**Kick-off: shelf-scanning robot for supermarkets and home stores**

Our customer runs robots in its clients' stores and pays for their repairs. Its staff now check gaps and price tags on foot. It wants a robot that drives itself along the aisles during opening hours, photographs the shelf beside it and returns to its charger. We expect 100 a year.

- **Work:** read goods and tags from 0.1 to 1.9 m up, with the shelf 0.7 m from the cameras. Work eight hours between charges and travel at 1.2 m/s between aisles.
- **Size:** at most 550 mm wide, 700 mm long, 2.0 m high and 65 kg. It must turn round in a gap 800 mm wide.
- **Floors:** ramps of 5%, joint strips 5 mm high, and wet patches after mopping. Stores run from 5 to 35 °C.
- **People:** detect them to IEC 61496 type 3. Emergency stop to IEC 60204-1, category 0, within 1 m from full speed on a level floor, wet or dry. A stop control sits 0.6 to 1.1 m up. The robot should stay standing when someone pushes it with 100 N at 1.5 m.
- **Charger:** already installed. Two sprung contacts sit one above the other, 22 mm apart, centred 252 mm above the floor, and give 29.2 V and 10 A. The robot may arrive 30 mm off centre to either side.
- **Upkeep:** one technician with hand tools changes the battery in 15 minutes.
- **Looks:** each store chain wants its own livery, without repainting.
- **Cost:** 12,000 euros to build, tooling included.

We have sheet-metal, machining, printing, woodwork and assembly shops, and regular suppliers of castings, forgings, mouldings, rubber, extrusions, springs, coatings and circuit boards.

**Design reasoning**

**What the aisle asks of the base**

I size the drive at the 65 kg limit. On a 5% ramp, accelerating at 0.5 m/s² with 2% rolling resistance, the robot needs 65 × (0.49 + 0.5 + 0.2) = 77 N. With two driven wheels of 100 mm radius that is 3.9 N m each.

The 800 mm gap settles where those wheels stand. Near one end of a 630 mm base, the far end would sweep a circle of more than 1 m. On the middle line, steering by their speed difference, the widest point is the end of the front safety edge at 326 mm radius. The circle is then 652 mm. Four 75 mm castors stand under the corners.

Beside the battery bay only 35 mm is left between the floor plate's edge and the inner end of the wheel axle. A gearmotor in line with the wheel does not fit there, so I buy 8 inch hub motors that drive directly. They are rated at 5 N m, with a 12 N m peak, and 696°/s at 100 mm radius gives 1.21 m/s. Two 6904 bearings share the weight, which is 640 N if one tyre carries everything. Each motor contains a 5 N m spring-applied brake, which a hex key can release.

**Six wheels on an uneven floor**

Six rigid wheels would rock and lose drive, so I spring the two driven ones. Each wheel carrier slides on two hardened 12 mm rods. Two springs of 2.3 N/mm, compressed 17 mm, press it down with 78 N. With 5.7 kg of wheel and carrier, each tyre bears about 134 N. At a friction of 0.6 the pair grips with 161 N, twice what the ramp needs.

Plain bushes would be cheaper, but they would stick. A tyre pulling 80 N at the floor loads the lower bushes with about 190 N and the upper ones with 110 N, because they stand only 79 mm apart. At a friction of 0.2 that is 60 N of drag against 78 N of spring. Sealed ball bushes make the drag negligible.

The carrier drops 13 mm, so the tyres stay down while the castors cross a strip. It rises only 3 mm. The tyres stand at 200 mm and the castors at 152 mm, so after about 4° of sideways lean the outer tyre is on its stop and carries the frame.

On its tyres alone the robot would withstand only 72 N of the 100 N push, so four skids of folded 6 mm steel stand round the base, 8 mm off the floor. Those at the sides reach 272 mm from the middle, and their tabs share the screws that hold the drive units to the floor plate. Those at front and rear reach 300 mm and hang on the end pillars' screws. When the robot leans on a side skid, each tab takes 310 N 72 mm outside its screws. That is 117 MPa, half of what the steel bears before it yields. The foot of a 5% ramp rises 6 mm under the front skid before the castors reach it, and the ramp's top edge stands 5 mm high between them, so both pass below. The skids weigh 4.5 kg and are ballast too, as is the floor plate, which has no window under the battery.

**A battery that comes out under a tower**

The load is about 120 W, or 960 Wh a shift. A lithium iron phosphate pack that fits between the front scanner and the rear cover holds 1,024 Wh, which is too little once it ages. I therefore take nickel-based lithium-ion cells, 84 of 18 Wh. Seven in series suit the charger's 29.2 V and make a pack of 25.2 V, 60 Ah and 1,512 Wh. It weighs 9 kg in its steel case. Low in the middle is the right place for it, but lifting it out upward would mean taking off the tower. It therefore lies in a drawer that slides out at the rear between two acetal guides. The lower rear cover holds the drawer in and carries no lead. Ten screws and one plug free the drawer, and four nuts hold the straps over the battery.

The base is three levels: a 4 mm steel floor plate, a 4 mm aluminium middle deck for the electrics, and a 3 mm aluminium top deck. Pillars and posts join them. The tower's four M8 bolts enter the posts directly, so a push runs down a straight column. A 100 N push at 1.5 m puts 110 N m on the joint, or 280 N on each of two bolts 196 mm from the other pair.

Charger contacts, main switch, rear camera and rear sonar share one bracket on the middle deck, so both rear covers come off without unplugging anything. The contacts are 90 mm long. A robot 30 mm off centre still lands 15 mm inside their ends.

**Seeing the whole shelf**

One camera at 1.0 m would look up and down by 52° to cover 0.1 to 1.9 m, and shelf boards would hide the goods. A camera on a lift adds a moving axis to maintain. I fix three stations 578 mm apart. Between them no tag is seen more than 23° off level. The lowest colour camera, 587 mm up, still looks down 35° to reach 0.1 m. Each station has a colour camera, a depth camera and its own processor on one bracket, so it can be exchanged as a unit.

The tower frame is 20 × 20 aluminium profile, sawn and tapped. A welded frame would need a fixture, and the slots take nuts for the skins, the light bar, the tower's deck and the stop button's bracket.

For the shell, a formed or moulded skin 1.4 m tall needs a large tool spread over 100 robots. The cost aim rules that out, so I cut 2.5 mm ABS sheet and bend its two corners hot. ABS grows about 67 µm per metre and kelvin more than the frame. Over 270 mm and 28 K that is 0.5 mm, so the fixing slots lengthen by 1 mm at each rail level. The livery is self-adhesive film.

Most brackets and covers are laser-cut and folded aluminium, which needs no tools at this volume. The outer sheets too long for our tumbler have their edges brushed by hand. Insulator, visor and front sensor mount are printed nylon. Only the camera hoods, at 300 a year, get a small mould.

**Stopping among customers**

A bought safety scanner looks ahead through a 47 mm slot in the base. Scanner, front safety edge and stop button act through a safety controller, which cuts motor torque, contactor and brake coils with no computer in between. The brakes give 100 N. At 65 kg that is 1.54 m/s², or 0.47 m from 1.2 m/s, plus 0.18 m for an assumed 0.15 s of reaction. On a wet floor with a friction of 0.3 the grip is 80 N and the total 0.77 m.

**Cables, assembly, service**

Each motor lead hangs in a loop that takes up the suspension's 16 mm of travel. The harness rises through grommets in the decks; in the tower, supply climbs at the rear and data at the front. Two filtered 80 mm fans move air through the tower. If the filters halve their 64 m³/h, 100 W warms the air by about 9 K.

Castors, pillars, front and rear skids and drawer guides go on the floor plate first. The drive units are built on the bench and slid in from the sides, and the side skids follow them. Middle deck, electrics and top deck follow. The tower frame is built on its collar and bolted down, then come the skins, the battery drawer and the base covers.

**Check against the brief**

- Width 544 mm over the skids, length 633 mm, height 1,801 mm over the lid's fixings: met.
- Mass: to be tested. The pieces add up to about 63.3 kg, and I allow 1.2 kg for the harness. That makes 64.5 kg, only 0.5 kg under the limit. The rear scanner still to come adds about 0.6 kg with its bracket and lead, which would make 65.1 kg. A window of 200 cm² in the floor plate under the battery must then take 0.6 kg off again; low in the base, the scanner is ballast in its stead.
- Turning in 800 mm: to be tested. The body's circle of 652 mm leaves 74 mm on each side. The scanner's shortest field for driving reaches 0.35 m ahead, and a shelf 80 mm from the nose would trip it. For a turn on the spot the safety controller therefore picks a field that ends 50 mm outside the circle, and allows 8° a second. The base's ends then move at 0.05 m/s and stop within 8 mm. The 24 mm left between field and shelf must cover errors in steering and measuring.
- Shelf from 0.1 to 1.9 m: to be tested. The lowest lens needs a vertical field of 70°.
- 1.2 m/s: met by the motors' rating. The floor sensor alone allows only 0.7 m/s; above that, the visor's camera must see 1 m of free floor.
- Eight hours: to be tested. The robot shuts down at 5% charge, and behind the power board's diodes the charger fills the cells to only about 90%. Aged to 80%, the pack still gives 1,512 Wh × 0.8 × 0.85 = 1,028 Wh for 960 Wh. A second scanner of 6 W raises the need to 1,008 Wh, which leaves 2%. Iron phosphate cells would give 973 Wh at best when new. The nickel-based cells burn more readily, so the pack's fire protection is to be tested.
- 5% ramp: torque met, 3.9 N m of 5 N m. On a wet ramp the tyres grip with only 80 N for the 77 N needed, so on ramps the controller holds the acceleration to 0.3 m/s², which needs 64 N. The ramp's top edge is to be tested: there the driven wheels stand 5 mm above the line between the castors, so the 3 mm of rise is used up and the robot rocks a little.
- 5 mm strips: to be tested. Under the driven wheels a strip uses up the 3 mm of rise and lifts the frame by 2 mm. To climb a square edge from a standstill, the front castors need about 209 N × 0.58 = 120 N. Dry tyres grip with 161 N, but wet ones with only 80 N, so there the robot needs a run-up, whose speed is still to be worked out.
- 5 to 35 °C: to be tested, with about 44 °C expected in the tower.
- Person detection: missed. The scanner is type 3, but it covers only what stands ahead and at its scan plane, 233 mm up. Lower obstacles are left to depth cameras that are not safety-rated, and the rear has no safety edge, so reversing is held to 0.05 m/s. The scanner must look out below 200 mm, to find someone lying on the floor, and a second one must watch the rear, with a field for docking that leaves out the charger. Safety edge, bumper and front pillars block the first one's view at that height, and the battery drawer comes out at the middle of the rear, so room for both has to be worked out, and the second adds to the cost.
- Category 0 stop: met by the circuit. Distance within 1 m: 0.65 m dry and 0.77 m wet by calculation, to be tested.
- Stop button height: met, 700 mm.
- 100 N at 1.5 m: to be tested for a slow push, missed by calculation for a sudden one that lasts. With the centre of mass at an estimated 360 mm, the tyres alone would give 621 N × (0.200 − 0.360 × sin 4°) m = 109 N m, which is 72 N. From behind it would be less: the trailing front castors touch the floor 0.175 m ahead, which gives 93 N m, or 62 N. Against the sideways push the tyre would have to stand 0.27 m out, and the width limit forbids that. The skids hold it instead: at the sides, the weakest, 621 N × (0.272 − 0.360 × sin 4°) m = 153 N m, or 102 N, and at front and rear 114 N. Toward the corners the line between the skids' ends lies 0.30 m out. That is 2% to spare on an estimated centre of mass, so slow and sudden pushes from all round have to be tested, and so do ramps and strips, which must pass under the skids. When the full 100 N comes at once from the side and lasts, its 150 N m meet on average only about 75 N m over the 4° before the skid lands, as the inner tyre's springs help the push at first. That leaves about 5 J of swing, which the 3 N m to spare on the skid can't stop. The centre of mass, the castors' track or the gap under the skids must change for that, and the customer has yet to be asked how suddenly the push comes.
- Charger: height of 252 mm and spacing of 22 mm met. Charging is to be tested where a sprung contact lands on one of the flush screw heads in the bars.
- Battery change in 15 minutes: to be tested.
- Livery: met by film on the tower's front; the collar and the side strip stay red.
- Cost: not costed. Bent skins, folded sheet, stock profile and catalogue motors serve it.

**Next**

1. The model that follows still lacks the low and rear scanners, and the floor plate's window that makes up for the rear one's weight: work out their room, then draw and test them before its release.
2. Ask the customer how suddenly the 100 N push comes, and change the base to withstand it.
3. Cost the robot with both scanners and that change.

design.py (build123d, millimetres) builds the pieces and their assembly, and ends with product, the parts list, where each made piece names the folder of its shop programs. Its other words: bodies: what moves as one, the first standing still; joins: how the copies of a body hold; joints: a tree, each at 0 in the pose drawn; holds_by: the pair that keeps a setting, or hand, or load; stops: copies that meet at the end of a range; rolls: how it runs on the floor; springs: their two ends; cables: drawn only; order: each copy with the way it comes from, and how far; show: about six seconds of the product at work; along: threaded on before the wire is fixed; yearly: how many are made in a year; spec: the ratings, loads, sizes and flows of such a product; drives: what moves each axis. Part 1 of 5:

FILE: design.py
"""Shelf-scanning robot: a sensor tower on a two-wheel base with four castors. The front is -Y; the shelf lies at +X."""

from functools import cache
from math import cos, radians, sin, tan

from build123d import *


SIDES = (1, -1)
FRONT, REAR = -1, 1
CORNERS = [(sx, sy) for sx in SIDES for sy in SIDES]
UP, DOWN, LEFT, RIGHT, AHEAD, BEHIND = (0, 0, 1), (0, 0, -1), (1, 0, 0), (-1, 0, 0), (0, -1, 0), (0, 1, 0)
ON = (Align.CENTER, Align.CENTER, Align.MIN)
UNDER = (Align.CENTER, Align.CENTER, Align.MAX)

# ISO metric coarse threads, ISO 273 clearance holes, and the holes of press-in parts
PITCH = {3: 0.5, 4: 0.7, 5: 0.8, 6: 1, 8: 1.25}
TAP_DRILL = {3: 2.5, 4: 3.3, 5: 4.2, 6: 5, 8: 6.8}
CLEAR = {3: 3.4, 4: 4.5, 5: 5.5, 6: 6.6, 8: 9}
SINK = {3: 6.72, 4: 8.96, 5: 11.2}  # ISO 10642 heads
CLINCH_HOLE = {3: 4.2, 4: 5.4, 5: 6.4, 8: 10.5}
STANDOFF_D, STANDOFF_L = 4.2, 12
INSERT_D, INSERT_L = 5, 6
STUD_HOLE = 4
CUT_PLAY = 0.5  # where a laser-cut edge meets another piece
EDGE_BREAK = 0.3  # brushed by hand onto the outer sheets that are too long for the tumbler

# Levels of the base
FLOOR_Z, FLOOR_T = 100, 4
PILLAR_W, PILLAR_L = 20, 110
MID_T, DECK_T, DECK_TOP = 4, 3, 400
COVER_T = 2
FLOOR_TOP = FLOOR_Z + FLOOR_T
MID_Z = FLOOR_TOP + PILLAR_L
MID_TOP = MID_Z + MID_T
DECK_Z = DECK_TOP - DECK_T

# Bowed ends in plan: reach from the middle, radius, half the angle of the arc
DECK_BOW, DECK_HALF = (310, 290, 49), 235
BUMPER_BOW, BUMPER_HALF = (305, 330, 43), 241
REAR_BOW, REAR_HALF = (302, 282, 49), 231
REAR_COVER_BOW, REAR_T = (296, *REAR_BOW[1:]), 3  # close behind the rear posts, which back it

# Floor plate, pillars and posts
WAIST_HALF, WING_Y, WING_HALF, WING_KNEE, WING_TIP, NOSE_Y = 112, 133, 214, 175, (195, 245), 273
TOWER_POST, END_POST_Y = (98, 135), 263
END_POST_X = {FRONT: 85, REAR: 96}  # the battery slides out between the rear pair
FLOOR_WINDOWS = {207: (130, 70, 15)}  # under the battery tray, by their y; under the battery the plate stays whole, as ballast
TOWER_POSTS = [(sx * TOWER_POST[0], sy * TOWER_POST[1]) for sx, sy in CORNERS]
FRONT_POSTS, REAR_POSTS = ([(sx * END_POST_X[way], way * END_POST_Y) for sx in SIDES] for way in (FRONT, REAR))
PILLAR_XY = TOWER_POSTS + FRONT_POSTS + REAR_POSTS
PILLAR_CROSS = (35, 75)
POST_AF, POST_L, POST_THREAD, STUD_L, RELIEF_D, RELIEF_W = 17, DECK_Z - MID_TOP, 20, 20, 6.2, 3

# Swivel castor 75 x 25, top plate 77 x 67
CASTOR_XY = [(sx * 152, sy * 205) for sx, sy in CORNERS]
CASTOR_D, CASTOR_W, CASTOR_TRAIL, CASTOR_HUB, CASTOR_AXLE, CASTOR_RACE, CASTOR_RACE_H, CASTOR_T = 75, 25, 30, 32, 8, 50, 9, 2.5
CASTOR_PLATE, CASTOR_HOLES = (77, 67), (61.5, 51.5)
CASTOR_BOLT_XY = [(x + sx * CASTOR_HOLES[0] / 2, y + sy * CASTOR_HOLES[1] / 2) for x, y in CASTOR_XY for sx, sy in CORNERS]

# Hub motor, 8 inch, on a 15 axle with flats
WHEEL_X, WHEEL_R, TYRE_W, RIM_R = 200, 100, 46, 80
AXLE_D, AXLE_AF, AXLE_IN, AXLE_OUT = 15, 12, 53, 39
RELEASE_D, RELEASE_L, RELEASE_KEY = 6, 24, 4  # the brake's hand release, in the axle's outer end
MAGNET_R, MAGNET_T, MAGNET_W, ROTOR_R, RIM_T = 69.6, 2, 24, 75, 4  # N35SH magnets in a steel ring

# Wheel carrier; heights are above the axle
CARRIER_W, CHEEK_T, CHEEK_HALF, CHEEK_TOP, CHEEK_KNEE, CHEEK_FOOT = 60, 5, 128, 130, -3, (55, -48)
BRIDGE_TOP, BRIDGE_T, BRIDGE_SCREW_Y, BRIDGE_THREAD = 127, 10, 45, 13
BUSH_D, BUSH_OVERSIZE, BUSH_BORE, BUSH_L, BUSH_LEAD = 19, 0.04, 12.04, 28, 0.4  # linear ball bush KH 1228, pressed into an H7 bore
BLOCK_W, BLOCK_H, BLOCK_Z, BLOCK_THREAD = 24, BUSH_L, (9, 88), 13
LEAD_SLOT = 8  # lets the motor's lead into the inner cheek with its plug on
HUB_CAP_D, HUB_CAP_T, HUB_CAP_PILOT, HUB_CAP_PCD = 48, 5, 22, 35
CLAMP_T, CLAMP_W, CLAMP_GAP, SADDLE_H, KEEPER_H = 16, 46, 1, 22, 18
CLAMP_SCREW_Y, SADDLE_SCREW, CLAMP_THREAD = 17, (8, 15), 13
CLAMP_GROOVE = (AXLE_D + 0.4, (AXLE_AF - CLAMP_GAP) / 2)
CHEEK_IN, CHEEK_OUT = WHEEL_X - CARRIER_W / 2 - CHEEK_T, WHEEL_X + CARRIER_W / 2 + CHEEK_T

# Suspension. The rise is short, so that a tyre, which stands outside the castors, carries the frame after 4 degrees of lean
RISE, DROOP = 3, 13
ROD_Y, ROD_D, ROD_THREAD = 115, 12, 14  # hardened shaft, h6
ROD_PIN_D, ROD_PIN_Z = 4, 140  # a pin holds the rod while its screws are tightened; no bush passes here
FOOT_W, FOOT_H, FOOT_TOE, FOOT_HEEL, FOOT_END, FOOT_ARM_H, FOOT_SOCKET, FOOT_SCREW_Y, FOOT_THREAD = 28, 20, 104, 142, 168, 18, 12, (142, 160), 12
BAR_Z, BAR_T, BAR_X, BAR_HALF, BAR_SOCKET, BAR_POCKET = 322, 15, (168, 222), 130, 8, (140, 42, 8, 12)
SEAT_D, SEAT_T, SEAT_STEM, SEAT_L, SEAT_PILOT, SEAT_PILOT_L, PILOT_PLAY, SEAT_BORE = 38, 4, 18, 77, 16, 3, 0.2, 13
SPRING_D, SPRING_WIRE, SPRING_COILS, SPRING_FREE = 24, 2.2, 10, 108  # 2.3 N/mm, 39 N as fitted: each tyre bears 134 N, and the castors the rest
HANGER_W, HANGER_L, HANGER_T, HANGER_PITCH, HANGER_SCREW_X = 30, 90, 3, 30, 207
HANGER_PILOT, HANGER_WEB_HOLE = 10.5, (20, 22)
FOOT_TOP = WHEEL_R + BLOCK_Z[0] - BLOCK_H / 2 - DROOP
ROD_Z = FOOT_TOP - FOOT_SOCKET
ROD_L = BAR_Z + BAR_SOCKET - ROD_Z
SEAT_Z = WHEEL_R + BRIDGE_TOP
SPRING_L = BAR_Z - SEAT_Z - SEAT_T
BUMP_L = BAR_Z - SEAT_Z - SEAT_L - RISE
BAR_TOP, BAR_MIDDLE, BAR_SIZE = BAR_Z + BAR_T, (0, WHEEL_X - sum(BAR_X) / 2), (2 * BAR_HALF, BAR_X[1] - BAR_X[0])
HANGER_H, HANGER_BACK = DECK_Z - BAR_TOP, WHEEL_X - BAR_X[1]
HANGER_ENDS, HANGER_INNER = ([(WHEEL_X - HANGER_SCREW_X, s * y) for s in SIDES] for y in (HANGER_PITCH, HANGER_PITCH / 2))
HANGER_SCREW_Y = [s * (ROD_Y - y) for s in SIDES for y in (HANGER_PITCH, HANGER_PITCH / 2)]
HANGER_XY = [(sx * HANGER_SCREW_X, sy * (ROD_Y + HANGER_PITCH)) for sx, sy in CORNERS]

# Skids: they catch the robot after 4 degrees of lean, and are ballast too
SKID_T, SKID_Z, SKID_TOP, SKID_CORNER = 6, 8, 50, 6
SIDE_SKID_X, SIDE_SKID_HALF, SIDE_SKID_IN, SIDE_SKID_NOTCH = 272, 178, 150, (192, 171)  # the notch clears a castor nut
END_SKID_Y, END_SKID_HALF, END_SKID_IN, END_SKID_TAB = 300, 120, 250, 75  # the floor sensor looks out between the front one's tabs

# Battery drawer: it runs between two guides to their stop, and the lower rear cover holds it there
BATTERY, BATTERY_POLE_X, BATTERY_POLE_Z, BATTERY_POLE_L = (160, 316, 100), 20, 180, 8
TRAY_T, TRAY_H, TRAY_WALL_HALF = 1.5, 106, TOWER_POST[1] - PILLAR_W / 2
TRAY_HALF, TRAY_NOSE, TRAY_RAIL = BATTERY[0] / 2 + 1 + TRAY_T, (66, 200), (250, 20)
HANDLE_H, HANDLE_LIP, HANDLE_SLOT, HANDLE_Z, DRAWER_SCREW_X = 52, 14, (96, 26), 25, 64
RUNNER_W, RUNNER_T, RUNNER_TOE, RUNNER_FLARE = 12, 8, 45, (5, 28)
RUNNER_X, RUNNER_STOP = TRAY_HALF + CUT_PLAY, -TRAY_NOSE[1] - CUT_PLAY
RUNNER_SCREWS = [(60, RUNNER_STOP - RUNNER_W / 2), (RUNNER_X + RUNNER_W / 2, 0), (RUNNER_X + RUNNER_W / 2, 205)]
RUNNER_XY = [(s * x, y) for s in SIDES for x, y in RUNNER_SCREWS]
PAD_T, PAD_SQUEEZE = 3, 1  # soft polyurethane foam, 5 kPa
STRAP_X, STRAP_W, STRAP_SCREW_Y, STRAP_END = 66, 25, 172, 181
STRAP_XY = [(sx * STRAP_X, sy * STRAP_SCREW_Y) for sx, sy in CORNERS]
FUSE_Y, FUSE_SCREW_X, FUSE_H = 215, 36, 22
FUSE_XY = [(s * FUSE_SCREW_X, FUSE_Y) for s in SIDES]
INLET_XY, INLET, INLET_FLANGE, INLET_SCREW_X, INLET_PITCH = (45, 234), (24, 13, 21), (42, 16, 3), 16, 11  # XT90
BATTERY_PLUG, BATTERY_PLUG_NOSE = (21, 10, 26), 11
TRAY_TOP = FLOOR_TOP + TRAY_T
BATTERY_Z = TRAY_TOP + PAD_T - PAD_SQUEEZE

# Lower covers and floor sensor
HULL_HALF = TOWER_POST[0] + PILLAR_W / 2 + COVER_T
HULL_Y, HULL_H = NOSE_Y + COVER_T, PILLAR_L - 0.5
TONGUE_HALF, TONGUE_TIP, TONGUE_Z, FLOOR_SENSOR_X, FLOOR_SENSOR_Z, FLOOR_SENSOR_HOLE_Y = 72, 58, 86, 48, 93, -229
FLOOR_SENSOR, FLOOR_EYE_X, FLOOR_EYE_TILT, FLOOR_EYE_SPLAY, FLOOR_EYE_HOLE, SOCKET_L = (110, 12, 14), (20, 34), 70, 27, 8, 12

# Rear bracket, with the dock coupling, the main switch and the rear sensors
REAR_WEB_Y, REAR_WEB_HALF, REAR_FLANGE, REAR_FOOT, REAR_FOOT_SCREW = 270, 70, (40, 16, 40), (56, 23), (42, 257)
DOCK, DOCK_Z, DOCK_WALL, DOCK_FACE, DOCK_SCREW_X, DOCK_BOSS, DOCK_LEAD_X = (124, 46, 42), 252, 3, 5, 54, 11, 22
CONTACT, CONTACT_PITCH, CONTACT_SCREW_X, CONTACT_SUNK, TERMINAL_X, LUG_WINDOW = (90, 14, 4), 22, 36, 2, 10, (40, 10)
CONTACT_SCREWS = [(sx * CONTACT_SCREW_X, sz * CONTACT_PITCH / 2) for sx, sz in CORNERS]
CONTACT_SEAT = DOCK[2] - CONTACT_SUNK
SWITCH_Z, SWITCH_POLE, REAR_CAMERA_Z = 304, (10, 24, -28), 344
LUG_T, LUG_L, LUG_BARREL, LUG_RISE, LOCK_NUT_H = 1, 18, 5, 2.7, {4: 5, 8: 9.2}

# Bumper
BUMPER_Z, BUMPER_BACK, EAR_Z, EAR_END = 154, 160, 126, 194
BUMPER_BLOCK, BUMPER_BLOCK_Y, BUMPER_SCREW_Z, BUMPER_BLOCK_SCREW, BUMPER_BLOCK_THREAD = (20, 30, 54), -178, (172, 195), 8, 10
BUMPER_BLOCK_X = BUMPER_HALF - COVER_T - BUMPER_BLOCK[0] / 2
BUMPER_BLOCK_XY = [(sx * BUMPER_BLOCK_X, BUMPER_BLOCK_Y + sy * BUMPER_BLOCK_SCREW) for sx, sy in CORNERS]
EDGE_T, EDGE_Z, EDGE_ANGLE, EDGE_SCREW_ANGLE, EDGE_SCREW_Z = 14, (156, 200), 42, 39, 172
EDGE_LEAD_ANGLE, EDGE_LEAD_X, EDGE_LEAD_Z = 11, 58, 185  # the lead passes between the lidar and a pillar

# Top deck, brow and fascia
RIM_H, RIM_HALF, RIM_CORNER, RIM_WAIST_H, RIM_WAIST_HALF = 35, 184, 5, 18, 145
BROW_Z, BROW_BACK, BROW_TAB_H = 265, 160, 28
BROW_TOP = BROW_Z + DECK_T
BROW_POST_L = DECK_Z - BROW_TOP
FASCIA_SCREW_Y, FASCIA_SCREW_Z = -173, (281, 378)
FASCIA_WINDOW_ANGLES, FASCIA_WINDOW_Z = (30, 48), (273, 347)
DEPTH_CAMERA, DEPTH_SCREW_X, FRONT_CAMERA_Z = (90, 25, 25), 22.5, 320  # two M3 holes 45 apart
DEPTH_THREAD, DEPTH_PLUG, DEPTH_PLUG_SLOT = 3, (12, 10, 12), (18, 11)  # a screw may enter 3 at most; the USB-C socket is in one end
DEPTH_PLUG_X = (DEPTH_CAMERA[0] + DEPTH_PLUG[0]) / 2
SONAR_Z, SONAR_PITCH, SONAR_D, SONAR_L, SONAR_BOARD, SONAR_SCREW_X = 374, 26, 16, 12, (56, 20, 1.6), 25
MOUNT_Y, MOUNT_T, MOUNT_W, MOUNT_FOOT, MOUNT_NOSE, MOUNT_SCREW = -281, 5, 64, 30, 15, (20, 20)

# Safety laser scanner: its head stands in the slot, and its body hangs in a cradle under the middle deck
LIDAR_Y, LIDAR_TOP, LIDAR_D, LIDAR_H, LIDAR_WINDOW = -232, 261, 76, 95, (56, 86)
LIDAR_BODY, LIDAR_SCREWS, LIDAR_LEAD, LIDAR_SOCKET, LIDAR_HOLE = (80, 80, 46), (60, 40), (7, 24), 3, 78
CRADLE_SPAN, CRADLE_W, CRADLE_FLANGE, CRADLE_SCREWS = 90, 60, 18, (110, 40)
LIDAR_Z, CRADLE_XY = LIDAR_TOP - LIDAR_H, (0, LIDAR_Y)

# Core housing
CORE_HALF, CORE_FRONT, CORE_REAR, CORE_LIP, CORE_H, CORE_FLANGE = 160, -190, 165, 27, 176, 20
CORE_SCREW_Y, CORE_SCREW_Z, CORE_FOOT_Y = -176, (240, 345), (-110, 10, 130)
CORE_FOOT_XY = [(sx * (CORE_HALF - 13), y) for sx in SIDES for y in CORE_FOOT_Y]
BUTTON_X, SOUNDER_X, BUTTON_Z, BUTTON_D, BUTTON_DEEP, BUTTON_STROKE = {"power": 90, "restart": 143}, -109, 236, 19, 30, 2.5
CORE_GROMMETS = [(DEPTH_PLUG_X, FRONT_CAMERA_Z), (0, SONAR_Z)]
SMALL_GROMMET, SMALL_GROMMET_AT = (16, 8), (-143, 292)
REAR_BACK, REAR_SCREW_Y = 133, 149
VENT_ANGLES, VENT_Z, VENT_H = ((-42, -31), (-29, -18), (18, 29), (31, 42)), range(60, 120, 18), 6
REAR_WINDOWS = [(13.2, DOCK_Z, 24, 4), (4.5, SWITCH_Z, 19, 12), (9.6, REAR_CAMERA_Z, 14, 8)]  # half the angle, z, half the height, corner

# Electrics on the middle deck
BOARD_T, BOARD_EDGE, BOARD_CORNER, BOARD_HOLE = 1.6, 5, 3, 3.2
DRIVER_XY, DRIVER, DRIVER_SCREWS, DRIVER_PORT_Z = (0, -25), (150, 97, 35), (140, 80), 25
DRIVER_PORTS = {"left": (1, 25), "right": (-1, 25), "plus": (-1, -5), "minus": (-1, -20), "logic": (-1, 10), "stop": (1, 2), "bus": (1, -20)}
COMPUTER, COMPUTER_SCREWS, COMPUTER_PORT_Z = (117, 112, 51), 75, 33  # VESA 75
COMPUTER_PORTS = {"control": (-36, FRONT), "restart": (-10, FRONT), "lidar": (18, FRONT), "camera": (40, FRONT), "19 V": (-36, REAR), "network": (-8, REAR), "rear camera": (36, REAR)}
SHELF_W, SHELF_SPAN, SHELF_H, SHELF_FOOT, SHELF_SCREW = 116, 104, 69, 16, (50, 61)
CONVERTER, CONVERTER_XY, CONVERTER_SCREW_X, CONVERTER_PORT_Y = (56, 72, 30), [(-80, 85), (0, 85), (80, 85)], 33, 20  # 19, 12 and 5 V
CONTACTOR_XY, CONTACTOR_SCREW_X, CONTACTOR_H, CONTACTOR_PORTS = (-140, 205), 27, 57, {"in": (0, 11), "out": (0, -11), "coil": (-14, 0)}
RELAY_XY, RELAY, DIN_RAIL, DIN_SCREW_Y = (136, 192), (99, 45, 114), (35, 76, 7.5), 31  # EN 60715 rail
RELAY_ROWS = {FRONT: ("right motor", "left motor", "driver", "control", "scanner"), REAR: ("24 V", "coil", "stop loop", "reset", "release")}
RELAY_PORTS = {name: (19 * k, 11 * way) for way, row in RELAY_ROWS.items() for k, name in enumerate(row, -2)}
CONTROL_XY, CONTROL_BOARD = (0, -125), (130, 60)
CONTROL_PLUGS = {"sounder": (-50, -22), "rear sonar": (-36, -22), "sonar": (-20, -22), "floor": (-2, -22), "edge": (14, -22), "lamp": (26, -22), "light bar": (38, -22), "power": (50, -22),
                 "usb": (-36, 22), "link": (-16, 22), "5 V": (2, 22), "safety": (22, 22), "driver": (44, 22)}
POWER_XY, POWER_BOARD = (0, 182), (160, 80)
POWER_PLUGS = {"battery": (-10, 20), "motors": (-56, 20), "dock": (30, 28), "logic": (-63, -31), "19 V": (-40, -31), "12 V": (-15, -31), "5 V": (10, -31), "safety": (33, -31), "link": (58, -31)}
POLE_PITCH = 7.2  # XT60
MOTOR_HOLE_X, NOSE_HOLE, HARNESS_XY = 121, (0, -169), (0, 60)
MID_GROMMETS = [(MOTOR_HOLE_X, 0), (-MOTOR_HOLE_X, 0), NOSE_HOLE]
MID_GROMMET, CORE_GROMMET, HARNESS_GROMMET = (30, 22), (25, 19), (40, 32)  # hole, bore: each bore passes its leads' plugs

# Tower
HEIGHT, TOWER_W, TOWER_L, TOWER_R, SKIN_T, SEAM_Y, SEAM_GAP = 1800, 270, 310, 40, 2.5, 76, 1
COLLAR_RIM, COLLAR_H, COLLAR_R, COLLAR_FLOOR, COLLAR_PLAY, COLLAR_WINDOW = 33, 15, 12, 6, 0.5, (190, 200, 20)
COLLAR_GROOVE = (5, 26, 10)  # hollows the rim from below: from, to and depth
DOWEL_D, DOWEL_SEAT, DOWEL_L, DOWEL_XY = 6, 5.97, 10, [(0, sy * TOWER_POST[1]) for sy in SIDES]
TOWER_Z = DECK_TOP + COLLAR_FLOOR
STRIP_W, STRIP_T = 36, 2
STRIP_Y = SEAM_Y - (STRIP_W + SEAM_GAP) / 2
APRON_T, APRON_Z, APRON_SIDE, APRON_EDGE, APRON_SHOULDER, APRON_TOP, APRON_STRAP = 0.3, 770, -65, ((1120, 0), (1340, 42), (1570, 76)), 113.2, 1635, 5
VISOR_W, VISOR_OUT, VISOR_Z, VISOR_H, VISOR_R, VISOR_WALL, VISOR_CHIN, VISOR_TILT = 190, 88, 1716, 67, 12, 2, 31, 30
VISOR_SCREWS, VISOR_LEAD_Z, VISOR_SLOTS = [(sx * 84, z) for sx in SIDES for z in (11, 56)], 48, (5, 14, 3, 26)

# Tower frame of 20 x 20 profile with 6 slots
PROFILE, SLOT_W, SLOT_LIP, SLOT_WIDE, SLOT_KNEE, SLOT_DEEP, PROFILE_R, KEY_HOLE, PROFILE_THREAD = 20, 6.2, 1.6, 11, 3.3, 6, 1.5, 4, 16
UPRIGHT_X, UPRIGHT_Y = TOWER_W / 2 - SKIN_T - PROFILE / 2, 105
UPRIGHT_XY = [(sx * UPRIGHT_X, sy * UPRIGHT_Y) for sx, sy in CORNERS]
UPRIGHT_L = HEIGHT - SKIN_T - TOWER_Z
LEVEL_PITCH = 270
LEVELS = [HEIGHT - SKIN_T - PROFILE / 2 - LEVEL_PITCH * k for k in reversed(range(6))]
CROSS_LEVELS = [LEVELS[k] for k in (0, 3, 5)]
SIDE_RAIL_L, CROSS_RAIL_L = 2 * UPRIGHT_Y - PROFILE, 2 * UPRIGHT_X - PROFILE
GUIDE_Y, GUIDE_OUT, GUIDE_BORE = 80, 18, 22

# The screws of skins and lid draw shouldered sleeves onto the rails, and the plastic floats under their flanges.
# The skins stand on the collar; their holes grow by SLOT_GAIN at each level, for 28 K either way
SKIN_SCREW_Y = {FRONT: SEAM_Y - STRIP_W - 9, REAR: SEAM_Y + 11}
LID_XY = [(sx * 60, sy * UPRIGHT_Y) for sx, sy in CORNERS]
SLEEVE_D, SLEEVE_FLANGE, SLEEVE_FLANGE_T, SLEEVE_FLOAT, SLEEVE_HOLE, SLOT_GAIN = 9, 15, 1, 0.1, 9.5, 1
SLEEVE_L = SKIN_T + SLEEVE_FLOAT + SLEEVE_FLANGE_T

# Warning lights: a bar that shines through the red strip, and a lamp at the back
LIGHT_BAR, LIGHT_Z, LIGHT_SLOT, LIGHT_SOCKET = (16, 560, 8), LEVELS[3], (220, 14), -235
LAMP_Z, LAMP_HEAD, LAMP_FRONT, LAMP_DEEP = 1745, 29, 12, 42

# Capture stations
STATION_Y, STATION_Z, WINDOW, WINDOW_R, WINDOW_T = -30, [534 + 578 * k for k in range(3)], (60, 166), 8, 2
HOOD_DEEP, HOOD_WALL, HOOD_LAP, HOOD_DRAFT, HOOD_R, HOOD_HEAD_HOLE = 34, 3, 4, 2, 1, 7
HOOD_GATE_Y, GATE_HOLE = 4, 8  # the stub of the hood's sprue stands in a hole of the bracket
SEAL_T, SEAL_SQUEEZE = 3, 1
OPENING = (WINDOW[0] - 2 * HOOD_LAP, WINDOW[1] - 2 * HOOD_LAP, WINDOW_R - HOOD_WALL)  # under the window, whose rim is taped to the skin
BRACKET_H, BRACKET_WEB, BRACKET_SCREW_Z = 150, 92, 55
COLOUR_Z, COLOUR_CAMERA, COLOUR_SCREWS, LENS_D, LENS_L, DEPTH_Z, LEAD_HOLE = 53, (40, 40, 30), 32, 28, 32, -28, 14
PROCESSOR_Y, PROCESSOR, PROCESSOR_PORT, PROCESSOR_PORT_H = 48, (56, 88), (15, 30), 16
WEB_X = TOWER_W / 2 - SKIN_T - (SEAL_T - SEAL_SQUEEZE) - HOOD_DEEP
PROCESSOR_X = WEB_X - STANDOFF_L

# Tower electrics
TOWER_DECK_X, TOWER_DECK_SCREW_X = (-110, 36), (-90, 16)
TOWER_DECK_Z = LEVELS[0] + PROFILE / 2
TOWER_DECK_TOP = TOWER_DECK_Z + COVER_T
TOWER_BOARD_XY, TOWER_BOARD = (-68, 50), (76, 84)
TOWER_PLUGS = {"stop": (-22, 27), "upper fan": (-22, 9), "station 3": (-22, -9), "station 2": (-22, -27),
               "stop loop": (0, 27), "station 1": (0, 9), "router": (0, -9), "switch": (0, -27), "12 V": (23, 12), "lower fan": (23, -12)}
NET_SWITCH_XY, ROUTER_XY, NET_BOX, NET_SCREW_Y = (-75, -44), (-5, -40), (52, 80, 27), 45
NET_PORTS = {"station 3": (-12, -30), "station 2": (-12, -15), "router": (-12, 0), "computer": (-12, 15), "station 1": (-12, 30), "12 V": (14, 30)}
FAN_Z, FAN_W, FAN_T, FAN_SCREWS, FAN_BORE, FILTER_T = (570, 1650), 80, 25, 71.5, 76, 4
STOP_Z, STOP_HOLE, STOP_DEEP, STOP_OPENING = 700, 22.3, 47, (160, 62)  # IEC 60947-5-1 mounting hole; low enough for a palm's 70 N to lift no castor
PANEL_X = {"reset": -55, "release": 55}  # beside the stop button, behind the robot and outside the scanner's field
STOP_WEB, STOP_FOOT, STOP_SCREW_Z = (170, 70), (260, 106), 44
STOP_Y, UPRIGHT_BACK = TOWER_L / 2 - SKIN_T - CUT_PLAY, UPRIGHT_Y + PROFILE / 2


def grid(centre, across, along):
    """The four corners of a rectangle."""
    return [(centre[0] + sx * across / 2, centre[1] + sy * along / 2) for sx, sy in CORNERS]


def pair(centre, dx=0, dy=0):
    return [(centre[0] + s * dx, centre[1] + s * dy) for s in SIDES]


def board_holes(size, centre=(0, 0)):
    return grid(centre, size[0] - 2 * BOARD_EDGE, size[1] - 2 * BOARD_EDGE)


MID_STANDOFFS = board_holes(CONTROL_BOARD, CONTROL_XY) + board_holes(POWER_BOARD, POWER_XY)
MID_M3 = pair(INLET_XY, INLET_SCREW_X)
REAR_FOOT_XY = pair((0, REAR_FOOT_SCREW[1]), REAR_FOOT_SCREW[0])
MID_M4 = (grid(DRIVER_XY, *DRIVER_SCREWS) + grid(DRIVER_XY, 2 * SHELF_SCREW[0], 2 * SHELF_SCREW[1]) + CORE_FOOT_XY + REAR_FOOT_XY
          + [p for xy in CONVERTER_XY for p in pair(xy, CONVERTER_SCREW_X)] + pair(CONTACTOR_XY, CONTACTOR_SCREW_X)
          + pair(RELAY_XY, 0, DIN_SCREW_Y) + grid(CRADLE_XY, *CRADLE_SCREWS))
NET_SCREWS = pair(NET_SWITCH_XY, 0, NET_SCREW_Y) + pair(ROUTER_XY, 0, NET_SCREW_Y)
TOWER_DECK_SCREWS = [(x, sy * UPRIGHT_Y) for x in TOWER_DECK_SCREW_X for sy in SIDES]
MOUNT_XY = pair((0, MOUNT_Y + MOUNT_SCREW[1]), MOUNT_SCREW[0])
HUB_CAP_HOLES = [(HUB_CAP_PCD / 2 * sin(radians(a)), HUB_CAP_PCD / 2 * cos(radians(a))) for a in (0, 120, 240)]
STATION_HOLES = [z + s * BRACKET_SCREW_Z for z in STATION_Z for s in SIDES]


# ---------------------------------------------------------------- features that recur


def facing(point, way=UP, along=None):
    """A place at point with its Z toward way. Its X lies toward along, or else level, so that its Y points up."""
    return Plane(origin=point, z_dir=way, x_dir=along or (LEFT if way[2] else (-way[1], way[0], 0))).location


def holes(d, places, depth=None):
    with Locations(*places):
        Hole(d / 2, depth)


def tapped(size, places, depth):
    """Blind threads, drilled three pitches deeper."""
    holes(size, places, depth)
    holes(TAP_DRILL[size], places, depth + 3 * PITCH[size])


def sunk(size, places, depth):
    with Locations(*places):
        CounterSinkHole(CLEAR[size] / 2, SINK[size] / 2, depth, 90)


def turned(*points):
    """Half a section (radius, z), to revolve about Z."""
    with BuildSketch(Plane.XZ) as section:
        with BuildLine():
            Polyline(*points, close=True)
        make_face()
    return section.sketch


def folded(plane, t, *points, inside=None):
    """Section of a folded sheet along its middle line; the inside radius is one thickness unless given."""
    with BuildSketch(plane) as section:
        with BuildLine():
            FilletPolyline(*points, radius=(inside or t) + t / 2)
        trace(line_width=t)
    return section.sketch


def break_edges(sheet, t, size):
    """Chamfers the cut edges on both faces of a sheet of thickness t; a size of 0 leaves them as the laser does."""
    if size:
        normals = {}
        for face in sheet.faces():
            for edge in face.edges():
                normals.setdefault(edge, []).append(face.normal_at(edge @ 0.5))
        chamfer([edge for edge, sides in normals.items() if sides[0].dot(sides[-1]) < 0.5 and abs(edge.length - t) > 0.01], size)


def flat_sheet(plan, t, edge_break):
    with BuildPart() as sheet:
        extrude(plan, t, dir=UP)
        break_edges(sheet, t, edge_break)
    return sheet.part


def bow(shape, half, back, way, inset=0, corner=0):
    """Plan of a bowed end: an arc, a short tangent at each side, and straight flanks back to y = back."""
    reach, radius, angle = shape[0], shape[1] - inset, radians(shape[2])
    centre, half = reach - shape[1], half - inset
    x, y = radius * sin(angle), centre + radius * cos(angle)
    tip = y - (half - x) * tan(angle)
    with BuildSketch() as plan:
        with BuildLine():
            ThreePointArc((-x, way * y), (0, way * (centre + radius)), (x, way * y))
            Polyline((x, way * y), (half, way * tip), (half, way * back), (-half, way * back), (-half, way * tip), (-x, way * y))
        make_face()
        if corner:
            fillet([v for v in plan.vertices() if abs(v.Y - way * tip) < 0.01], corner)
    return plan.sketch


def bowed_wall(shape, half, back, way, t=COVER_T):
    """Plan of a cover that is rolled to a bow and folded at its corners."""
    with BuildSketch() as wall:
        add(bow(shape, half, back, way, corner=2 * t))
        add(bow(shape, half, back, way, t, t), mode=Mode.SUBTRACT)
    return wall.sketch


def on_bow(shape, way, angle, z, out=0):
    """A place on a bow's outer face, looking outward; angle runs from the middle toward +X."""
    normal = (sin(radians(angle)), way * cos(radians(angle)), 0)
    return facing(Vector(0, way * (shape[0] - shape[1]), z) + Vector(normal) * (shape[1] + out), normal)


def bow_window(shape, way, start, end, low, high, corner=4):
    """A window through a bowed cover, with its sides square to the sheet."""
    centre = Vector(0, way * (shape[0] - shape[1]), 0)
    rays = [centre + Vector(sin(radians(a)), way * cos(radians(a))) * r for a, r in ((start, shape[1] - 20), (start, shape[1] + 20), (end, shape[1] + 20), (end, shape[1] - 20))]
    with BuildPart() as window:
        with BuildSketch(Plane.XY.offset(low)):
            with BuildLine():
                Polyline(*rays, close=True)
            make_face()
        extrude(amount=high - low, dir=UP)
        fillet([e for e in window.edges() if abs(e.length - 40) < 0.01], corner)
    return window.part


def plug_slot(camera):
    """The way for a depth camera's plug, in the wall that the camera stands on."""
    with BuildSketch(Plane(camera)) as slot:
        with Locations((DEPTH_PLUG_X, 0)):
            RectangleRounded(*DEPTH_PLUG_SLOT, 2)
    return slot.sketch


# ---------------------------------------------------------------- chassis


@cache
def make_floor_plate(edge_break=EDGE_BREAK):
    quarter = [(WAIST_HALF, WING_Y), (WING_HALF, WING_Y), (WING_HALF, WING_KNEE), WING_TIP, (WAIST_HALF, WING_TIP[1]), (WAIST_HALF, NOSE_Y)]
    side = [(x, -y) for x, y in reversed(quarter)] + quarter
    with BuildPart() as plate:
        with BuildSketch() as plan:
            Polygon(*side, *[(-x, -y) for x, y in side], align=None)
            fillet(plan.vertices(), 4)
            for y, window in FLOOR_WINDOWS.items():
                with Locations((0, y)):
                    RectangleRounded(*window, mode=Mode.SUBTRACT)
        extrude(amount=FLOOR_T)
        break_edges(plate, FLOOR_T, edge_break)
        holes(CLEAR[8], CASTOR_BOLT_XY + PILLAR_XY)
        holes(CLEAR[6], [(sx * WHEEL_X, sy * y) for sx, sy in CORNERS for y in FOOT_SCREW_Y])
        holes(4, RUNNER_XY)
        holes(MID_GROMMET[0], [(0, FLOOR_SENSOR_HOLE_Y)])
    return plate.part


@cache
def make_pillar():
    with BuildPart() as pillar:
        Box(PILLAR_W, PILLAR_W, PILLAR_L, align=ON)
        tapped(8, [facing((0, 0, 0), DOWN), facing((0, 0, PILLAR_L))], POST_THREAD)
        holes(4, [facing((0, 0, z), LEFT) for z in PILLAR_CROSS])
    return pillar.part


@cache
def make_middle_deck(edge_break=EDGE_BREAK):
    with BuildPart() as deck:
        with BuildSketch():
            add(bow(BUMPER_BOW, BUMPER_HALF, WING_Y + 2, FRONT, COVER_T + CUT_PLAY, COVER_T))  # this edge backs the bumper
            add(bow(REAR_BOW, REAR_HALF, WING_Y + 2, REAR, corner=2 * COVER_T))
            Rectangle(2 * CORE_HALF, 2 * WING_Y + 10)
            for centre, size in ((POWER_XY, POWER_BOARD), (CONTROL_XY, CONTROL_BOARD)):  # windows under the boards
                with Locations(centre):
                    RectangleRounded(size[0] - 30, size[1] - 20, 10, mode=Mode.SUBTRACT)
            with Locations(INLET_XY):
                RectangleRounded(BATTERY_PLUG[0] + 1, BATTERY_PLUG[1] + 1, 1, mode=Mode.SUBTRACT)
        extrude(amount=MID_T)
        break_edges(deck, MID_T, edge_break)
        holes(CLEAR[8], PILLAR_XY)
        holes(CLEAR[5], BUMPER_BLOCK_XY)
        holes(MID_GROMMET[0], MID_GROMMETS)
        holes(LIDAR_HOLE, [CRADLE_XY])
        holes(STANDOFF_D, MID_STANDOFFS)
        holes(4, MID_M4)
        holes(3, MID_M3)
    return deck.part


@cache
def make_post():
    with BuildPart() as post:
        with BuildSketch():
            RegularPolygon(POST_AF / 2, 6, major_radius=False)
        extrude(amount=POST_L)
        revolve(turned((0, 0), (RELIEF_D / 2, 0), (RELIEF_D / 2, -RELIEF_W), (4, -RELIEF_W), (4, 1 - STUD_L), (3, -STUD_L), (0, -STUD_L)))
        tapped(8, [(0, 0, POST_L)], POST_THREAD)
    return post.part


@cache
def make_brow_post():
    with BuildPart() as post:
        with BuildSketch():
            RegularPolygon(POST_AF / 2, 6, major_radius=False)
        extrude(amount=BROW_POST_L)
        tapped(8, [facing((0, 0, 0), DOWN), facing((0, 0, BROW_POST_L))], POST_THREAD)
    return post.part


def brow_plan(back):
    """The nose of the top deck and of the brow floor; their edges back the fascia."""
    return bow(DECK_BOW, DECK_HALF - 2 * DECK_T + COVER_T + CUT_PLAY, back, FRONT, COVER_T + CUT_PLAY)


@cache
def make_top_deck(edge_break=EDGE_BREAK):
    x, z = DECK_HALF - DECK_T / 2, DECK_T / 2
    with BuildPart() as deck:
        extrude(folded(Plane.XZ, DECK_T, (-x, DECK_T - RIM_H), (-x, z), (x, z), (x, DECK_T - RIM_H)), RIM_HALF, both=True)
        with BuildSketch(Plane.YZ):  # between its ears the rim is shallow
            with Locations((0, DECK_T - RIM_H)):
                RectangleRounded(2 * RIM_WAIST_HALF, 2 * (RIM_H - RIM_WAIST_H), RIM_CORNER)
        extrude(amount=DECK_HALF, both=True, mode=Mode.SUBTRACT)
        fillet(deck.edges().filter_by(Axis.X).group_by(Axis.Z)[0], RIM_CORNER)
        break_edges(deck, DECK_T, edge_break)
        add(flat_sheet(bow(DECK_BOW, DECK_HALF - 2 * DECK_T, 0, REAR), DECK_T, edge_break))
        add(flat_sheet(brow_plan(0), DECK_T, edge_break))
        holes(CLEAR[8], PILLAR_XY + HANGER_XY)
        holes(DOWEL_D + CUT_PLAY, DOWEL_XY[:1])
        holes(HARNESS_GROMMET[0], [HARNESS_XY])
        with BuildSketch():
            with Locations((0, -35)):
                RectangleRounded(COLLAR_WINDOW[0] - 10, 120, COLLAR_WINDOW[2])  # lets the base's warm air rise into the tower
            with Locations(DOWEL_XY[1]):
                SlotCenterToCenter(2, DOWEL_D + CUT_PLAY, rotation=90)
        extrude(amount=DECK_T, mode=Mode.SUBTRACT)
        holes(CLINCH_HOLE[5], [facing((0, FASCIA_SCREW_Y, FASCIA_SCREW_Z[1] - DECK_Z), LEFT)])
    return deck.part


# ---------------------------------------------------------------- wheel carrier and suspension


def cheek_outline():
    """A side plate of the wheel carrier, about the axle."""
    half = [CHEEK_FOOT, (CHEEK_HALF, CHEEK_KNEE), (CHEEK_HALF, CHEEK_TOP)]
    with BuildSketch() as outline:
        Polygon(*half, *[(-x, y) for x, y in reversed(half)], align=None)
        fillet(outline.vertices(), 6)
        with Locations(*[(s * ROD_Y, z) for s in SIDES for z in BLOCK_Z]):
            Circle(CLEAR[6] / 2, mode=Mode.SUBTRACT)
        with Locations(*pair((0, BRIDGE_TOP - BRIDGE_T / 2), BRIDGE_SCREW_Y)):
            Circle(CLEAR[5] / 2, mode=Mode.SUBTRACT)
    return outline.sketch


@cache
def make_outer_cheek():
    with BuildPart() as cheek:
        extrude(cheek_outline(), CHEEK_T)
        holes(HUB_CAP_PILOT, [(0, 0)])
        holes(4, HUB_CAP_HOLES)
    return cheek.part


@cache
def make_inner_cheek():
    with BuildPart() as cheek:
        extrude(cheek_outline(), CHEEK_T)
        holes(AXLE_D + 2 * CUT_PLAY, [(0, 0)])
        sunk(5, [(s * SADDLE_SCREW[0], SADDLE_SCREW[1], CHEEK_T) for s in SIDES], CHEEK_T)
        with BuildSketch():
            with GridLocations(110, 0, 2, 1), Locations((0, 62)):
                RectangleRounded(76, 76, 12)  # lightening windows
            Rectangle(LEAD_SLOT, -CHEEK_FOOT[1], align=(Align.CENTER, Align.MAX))
        extrude(amount=CHEEK_T, mode=Mode.SUBTRACT)
    return cheek.part


@cache
def make_bridge():
    with BuildPart() as bridge:
        Box(CARRIER_W, 2 * CHEEK_HALF, BRIDGE_T, align=UNDER)
        holes(SEAT_PILOT, pair((0, 0), 0, ROD_Y))
        tapped(5, [facing((sx * CARRIER_W / 2, sy * BRIDGE_SCREW_Y, -BRIDGE_T / 2), (sx, 0, 0)) for sx, sy in CORNERS], BRIDGE_THREAD)
    return bridge.part


@cache
def make_bush_block():
    with BuildPart() as block:
        Box(CARRIER_W, BLOCK_W, BLOCK_H, align=UNDER)
        holes(BUSH_D, [(0, 0)])
        chamfer(block.edges().filter_by(GeomType.CIRCLE).sort_by(Axis.Z)[-1], BUSH_LEAD)
        tapped(6, [facing((s * CARRIER_W / 2, 0, -BLOCK_H / 2), (s, 0, 0)) for s in SIDES], BLOCK_THREAD)
    return block.part


@cache
def make_hub_cap():
    """Carries the axle's outer end; its pilot stands in the outer cheek."""
    r, pilot, bore = HUB_CAP_D / 2, (HUB_CAP_PILOT - CUT_PLAY) / 2, AXLE_D / 2
    with BuildPart() as cap:
        revolve(turned((bore, HUB_CAP_T), (r - 1, HUB_CAP_T), (r, HUB_CAP_T - 1), (r, 0), (pilot, 0), (pilot, 0.5 - CHEEK_T), (pilot - 0.5, -CHEEK_T),
                       (bore + 0.5, -CHEEK_T), (bore, 0.5 - CHEEK_T)))
        sunk(4, [(x, y, HUB_CAP_T) for x, y in HUB_CAP_HOLES], HUB_CAP_T)
    return cap.part


def clamp_half(height):
    """Half of the split axle clamp, with its joint face on top; the groove's floor bears on a flat of the axle."""
    with BuildPart() as half:
        Box(CLAMP_W, CLAMP_T, height, align=UNDER)
        Box(CLAMP_GROOVE[0], CLAMP_T, CLAMP_GROOVE[1], align=UNDER, mode=Mode.SUBTRACT)
    return half.part


@cache
def make_axle_saddle():
    with BuildPart() as saddle:
        add(clamp_half(SADDLE_H))
        tapped(5, pair((0, 0), CLAMP_SCREW_Y), CLAMP_THREAD)
        holes(5, [facing((s * SADDLE_SCREW[0], 0, CLAMP_GAP / 2 - SADDLE_SCREW[1]), BEHIND) for s in SIDES])
    return saddle.part


@cache
def make_axle_keeper():
    with BuildPart() as keeper:
        add(clamp_half(KEEPER_H))
        holes(CLEAR[5], pair((0, 0), CLAMP_SCREW_Y))
    return keeper.part


@cache
def make_rod_foot():
    """Hangs under the floor plate, holds a guide rod and is the droop stop. The origin is the mouth of the rod's socket."""
    toe, step, heel, end, top = FOOT_TOE - ROD_Y, WING_Y - ROD_Y, FOOT_HEEL - ROD_Y, FOOT_END - ROD_Y, FLOOR_Z - FOOT_TOP
    with BuildPart() as foot:
        with BuildSketch(Plane.YZ):
            Polygon((toe, -FOOT_H), (heel, -FOOT_H), (heel, top - FOOT_ARM_H), (end, top - FOOT_ARM_H), (end, top), (step, top), (step, 0), (toe, 0), align=None)
        extrude(amount=FOOT_W / 2, both=True)
        holes(ROD_D, [(0, 0)], FOOT_SOCKET)
        chamfer(foot.edges().filter_by(GeomType.CIRCLE).sort_by(Axis.Z)[-1], 0.5)
        holes(CLEAR[6], [(0, 0)])
        tapped(6, [(0, FOOT_SCREW_Y[0] - ROD_Y, top), (0, FOOT_SCREW_Y[1] - ROD_Y, top)], FOOT_THREAD)
    return foot.part


@cache
def make_guide_rod():
    with BuildPart() as rod:
        Cylinder(ROD_D / 2, ROD_L, align=ON)
        chamfer(rod.edges().filter_by(GeomType.CIRCLE), 0.5)
        tapped(6, [facing((0, 0, 0), DOWN), facing((0, 0, ROD_L))], ROD_THREAD)
        holes(ROD_PIN_D, [facing((0, 0, ROD_PIN_Z), BEHIND)])
    return rod.part


@cache
def make_spring_seat():
    stem, pilot, bore = SEAT_STEM / 2, (SEAT_PILOT - PILOT_PLAY) / 2, SEAT_BORE / 2
    with BuildPart() as seat:
        revolve(turned((bore, -SEAT_PILOT_L), (pilot - 0.3, -SEAT_PILOT_L), (pilot, 0.3 - SEAT_PILOT_L), (pilot, 0), (SEAT_D / 2, 0), (SEAT_D / 2, SEAT_T - 0.5), (SEAT_D / 2 - 0.5, SEAT_T), (stem, SEAT_T),
                       (stem, SEAT_L - 0.5), (stem - 0.5, SEAT_L), (bore, SEAT_L)))
    return seat.part


@cache
def make_spring():
    with BuildPart() as spring:
        Cylinder(SPRING_D / 2, SPRING_L, align=ON)
        Hole(SPRING_D / 2 - SPRING_WIRE)
    return spring.part


@cache
def make_spring_bar():
    """Takes the tops of both guide rods and both springs. The origin is on its underside, between the rods; X runs along it and Y inward."""
    with BuildPart() as bar:
        with Locations(BAR_MIDDLE):
            Box(*BAR_SIZE, BAR_T, align=ON)
        with BuildSketch(Plane.XY.offset(BAR_T)):
            with Locations(BAR_MIDDLE):
                RectangleRounded(*BAR_POCKET[:3])
        extrude(amount=-BAR_POCKET[3], mode=Mode.SUBTRACT)
        holes(ROD_D, pair((0, 0), ROD_Y), BAR_SOCKET)
        chamfer(bar.edges().filter_by(GeomType.CIRCLE).group_by(Axis.Z)[0], 0.5)
        holes(CLEAR[6], pair((0, 0), ROD_Y))
        holes(5, [(y, WHEEL_X - HANGER_SCREW_X) for y in HANGER_SCREW_Y])
    return bar.part


@cache
def make_hanger():
    """Channel between the spring bar and the top deck, drilled alike for front and rear. The origin is over the rod, and X points inward."""
    with BuildPart() as hanger:
        with Locations((HANGER_BACK + HANGER_W / 2, 0)):
            Box(HANGER_W, HANGER_L, HANGER_H, align=ON)
        with Locations((HANGER_BACK + HANGER_W / 2 + HANGER_T, 0, HANGER_T)):
            Box(HANGER_W, HANGER_L, HANGER_H - 2 * HANGER_T, align=ON, mode=Mode.SUBTRACT)
        holes(HANGER_PILOT, [(0, 0)], 2 * HANGER_T)  # the head of the rod's screw locates it
        holes(CLEAR[5], HANGER_ENDS + HANGER_INNER, 2 * HANGER_T)
        holes(CLINCH_HOLE[8], [(x, y, HANGER_H) for x, y in HANGER_ENDS], 2 * HANGER_T)
        holes(CLEAR[8], [(x, y, HANGER_H) for x, y in HANGER_INNER], 2 * HANGER_T)  # lets a screw and its key through
        holes(CLEAR[6], [facing((HANGER_BACK, s * HANGER_WEB_HOLE[0], HANGER_WEB_HOLE[1]), RIGHT) for s in SIDES], 2 * HANGER_T)
    return hanger.part


@cache
def make_side_skid():
    """A runner outside the wheel; its tabs lie under the heads of the foot screws. The origin is on the floor plate's top, in the runner's outer face"""
    half, top, (x, y) = SKID_T / 2, SKID_TOP - FLOOR_TOP, SIDE_SKID_NOTCH
    with BuildPart() as skid:
        extrude(folded(Plane.XZ, SKID_T, (SIDE_SKID_IN - SIDE_SKID_X, half), (-half, half), (-half, SKID_Z - FLOOR_TOP)), SIDE_SKID_HALF, both=True)
        fillet(skid.edges().filter_by(Axis.X).group_by(Axis.Z)[0], SKID_CORNER)
        with Locations((0, 0, top)):  # leaves the wheel carrier and its hand release free
            Box(2 * SIDE_SKID_X, 2 * WING_Y, -2 * top, align=ON, mode=Mode.SUBTRACT)
        with Locations(*pair((x - 1.5 * SIDE_SKID_X, 0), 0, 1.5 * y)):
            Box(SIDE_SKID_X, y, 4 * SKID_T, mode=Mode.SUBTRACT)
        holes(CLEAR[6], [(WHEEL_X - SIDE_SKID_X, s * foot) for s in SIDES for foot in FOOT_SCREW_Y])
    return skid.part


def end_skid(way):
    """Hangs on the screws of the end pillars; the origin is on the floor plate's underside."""
    half, y, top = SKID_T / 2, way * (END_SKID_Y - SKID_T / 2), SKID_TOP - FLOOR_Z
    with BuildPart() as skid:
        extrude(folded(Plane.YZ, SKID_T, (way * END_SKID_IN, -half), (y, -half), (y, SKID_Z - FLOOR_Z)), END_SKID_HALF, both=True)
        fillet(skid.edges().filter_by(Axis.Y).group_by(Axis.Z)[0], SKID_CORNER)
        with Locations((0, 0, top)):
            Box(2 * END_SKID_TAB, 3 * END_SKID_Y, -2 * top, align=ON, mode=Mode.SUBTRACT)
        holes(CLEAR[8], [(s * END_POST_X[way], way * END_POST_Y) for s in SIDES])
    return skid.part


@cache
def make_front_skid():
    return end_skid(FRONT)


@cache
def make_rear_skid():
    return end_skid(REAR)

# ---------------------------------------------------------------- battery bay and lower covers


@cache
def make_battery_tray():
    """A drawer with a tapered nose; its back wall is the handle."""
    x, y, z, flat = TRAY_HALF - TRAY_T / 2, NOSE_Y - TRAY_T / 2, TRAY_T / 2, STRAP_X + STRAP_W / 2
    relief = -TRAY_WALL_HALF - 2 * TRAY_T
    nose = [(flat, -TRAY_WALL_HALF), (flat, relief), (TRAY_HALF, relief), (TRAY_HALF, -STRAP_END), (TRAY_NOSE[0], -TRAY_NOSE[1])]
    with BuildPart() as tray:
        extrude(folded(Plane.XZ.offset(TRAY_WALL_HALF), TRAY_T, (-x, TRAY_H), (-x, z), (x, z), (x, TRAY_H)), TRAY_WALL_HALF + TRAY_RAIL[0], dir=BEHIND)
        with Locations((0, TRAY_WALL_HALF, TRAY_RAIL[1])):  # behind the pillars the walls run on as low rails
            Box(2 * TRAY_HALF, TRAY_RAIL[0], TRAY_H, align=(Align.CENTER, Align.MIN, Align.MIN), mode=Mode.SUBTRACT)
        extrude(folded(Plane.YZ, TRAY_T, (TRAY_RAIL[0], z), (y, z), (y, HANDLE_H - z), (NOSE_Y - HANDLE_LIP, HANDLE_H - z)), flat, both=True)
        with BuildSketch():
            Polygon(*[(-px, py) for px, py in nose], *reversed(nose), align=None)
        extrude(amount=TRAY_T)
        with BuildSketch(Plane.XZ.offset(-NOSE_Y)):
            with Locations((0, HANDLE_Z)):
                SlotOverall(*HANDLE_SLOT)
        extrude(amount=TRAY_T, mode=Mode.SUBTRACT)
        holes(STUD_HOLE, STRAP_XY + FUSE_XY, 2 * TRAY_T)
        holes(CLINCH_HOLE[5], [facing((s * DRAWER_SCREW_X, y, HANDLE_Z), BEHIND) for s in SIDES], 2 * TRAY_T)
    return tray.part


@cache
def make_drawer_guide():
    """Leads the drawer in by a flare and stops it with its toe; the right one is the left one turned over."""
    outer, mouth = RUNNER_X + RUNNER_W, END_POST_Y - PILLAR_W / 2 - CUT_PLAY
    with BuildPart() as guide:
        with BuildSketch():
            Polygon((RUNNER_TOE, RUNNER_STOP), (RUNNER_TOE, RUNNER_STOP - RUNNER_W), (outer, RUNNER_STOP - RUNNER_W), (outer, mouth), (RUNNER_X + RUNNER_FLARE[0], mouth),
                    (RUNNER_X, mouth - RUNNER_FLARE[1]), (RUNNER_X, RUNNER_STOP), align=None)
            with Locations(*pair((TOWER_POST[0], 0), 0, TOWER_POST[1])):
                RectangleRounded(PILLAR_W + 2 * CUT_PLAY, PILLAR_W + 4 * CUT_PLAY, 1, mode=Mode.SUBTRACT)
        extrude(amount=RUNNER_T)
        holes(CLEAR[4], RUNNER_SCREWS)
    return guide.part


@cache
def make_battery_pad():
    with BuildPart() as pad:
        with BuildSketch():
            RectangleRounded(BATTERY[0] - 6, BATTERY[1] - 6, 5)
        extrude(amount=PAD_T)
    return pad.part


@cache
def make_battery_strap():
    y, foot, top = BATTERY[1] / 2 + 1.5 * TRAY_T, TRAY_T / 2, BATTERY_Z + BATTERY[2] - TRAY_TOP + TRAY_T / 2
    with BuildPart() as strap:
        extrude(folded(Plane.YZ, TRAY_T, (-STRAP_END, foot), (-y, foot), (-y, top), (y, top), (y, foot), (STRAP_END, foot)), STRAP_W / 2, both=True)
        holes(CLEAR[4], pair((0, 0), 0, STRAP_SCREW_Y))
    return strap.part


def hull_cover(way):
    """The lower cover of one end, screwed to four pillars."""
    x, y, back = HULL_HALF - COVER_T / 2, way * (HULL_Y - COVER_T / 2), way * (TOWER_POST[1] - PILLAR_W / 2)
    with BuildPart() as cover:
        extrude(folded(Plane.XY, COVER_T, (-x, back), (-x, y), (x, y), (x, back)), HULL_H, dir=UP)
        holes(CLEAR[4], [facing((0, way * TOWER_POST[1], z), LEFT) for z in PILLAR_CROSS])
        holes(CLEAR[4], [facing((s * END_POST_X[way], y, z), BEHIND) for s in SIDES for z in PILLAR_CROSS], 5)
    return cover.part


@cache
def make_lower_front_cover():
    low = TONGUE_Z - FLOOR_TOP
    with BuildPart() as cover:
        add(hull_cover(FRONT))
        with BuildSketch(Plane.XZ.offset(NOSE_Y)):
            Polygon((-TONGUE_HALF, 0), (-TONGUE_TIP, low), (TONGUE_TIP, low), (TONGUE_HALF, 0), align=None)
        extrude(amount=COVER_T)
        holes(CLEAR[4], [facing((s * FLOOR_SENSOR_X, -HULL_Y, FLOOR_SENSOR_Z - FLOOR_TOP), AHEAD) for s in SIDES], 5)
        holes(FLOOR_EYE_HOLE, [facing((s * FLOOR_EYE_X[1], -HULL_Y, FLOOR_SENSOR_Z - FLOOR_TOP), AHEAD) for s in SIDES], 5)
        holes(CORE_GROMMET[0], [facing((EDGE_LEAD_X, -HULL_Y, EDGE_LEAD_Z - FLOOR_TOP), AHEAD)], 5)
    return cover.part


@cache
def make_lower_rear_cover():
    """The battery bay's door; no lead runs to it."""
    with BuildPart() as cover:
        add(hull_cover(REAR))
        holes(CLEAR[5], [facing((s * DRAWER_SCREW_X, HULL_Y, HANDLE_Z), BEHIND) for s in SIDES], 5)
    return cover.part


@cache
def make_rear_bracket():
    """Stands on the middle deck, so that the covers come off without a lead"""
    def back(x, z):
        return facing((x, REAR_WEB_Y, z - MID_TOP), BEHIND)

    x, y, (deep, narrow, knee) = REAR_WEB_HALF - COVER_T / 2, REAR_WEB_Y - COVER_T / 2, REAR_FLANGE
    with BuildPart() as bracket:
        extrude(folded(Plane.XY, COVER_T, (-x, REAR_WEB_Y - deep), (-x, y), (x, y), (x, REAR_WEB_Y - deep)), CORE_H, dir=UP)
        with BuildSketch(Plane.YZ):  # the flanges take the dock's push down to the deck, and narrow upward
            Polygon((REAR_WEB_Y - deep, knee), (REAR_WEB_Y - narrow, CORE_H), (REAR_WEB_Y - deep, CORE_H), align=None)
        extrude(amount=REAR_WEB_HALF, both=True, mode=Mode.SUBTRACT)
        with Locations((0, y)):
            Box(2 * (REAR_FOOT[0] + COVER_T), 2 * COVER_T, 3 * COVER_T, align=ON, mode=Mode.SUBTRACT)  # bend reliefs
        extrude(folded(Plane.YZ, COVER_T, (REAR_WEB_Y - REAR_FOOT[1], COVER_T / 2), (y, COVER_T / 2), (y, 4 * COVER_T)), REAR_FOOT[0], both=True)
        holes(CLEAR[4], REAR_FOOT_XY + [back(s * DOCK_SCREW_X, DOCK_Z) for s in SIDES], 5)
        holes(CORE_GROMMET[0], [back(DOCK_LEAD_X, DOCK_Z), back(0, SONAR_Z)], 5)
        holes(STOP_HOLE, [back(0, SWITCH_Z)], 5)
        holes(CLEAR[3], [back(s * DEPTH_SCREW_X, REAR_CAMERA_Z) for s in SIDES], 5)
        holes(STANDOFF_D, [back(s * SONAR_SCREW_X, SONAR_Z) for s in SIDES], 5)
        extrude(plug_slot(back(0, REAR_CAMERA_Z)), -COVER_T, mode=Mode.SUBTRACT)
    return bracket.part
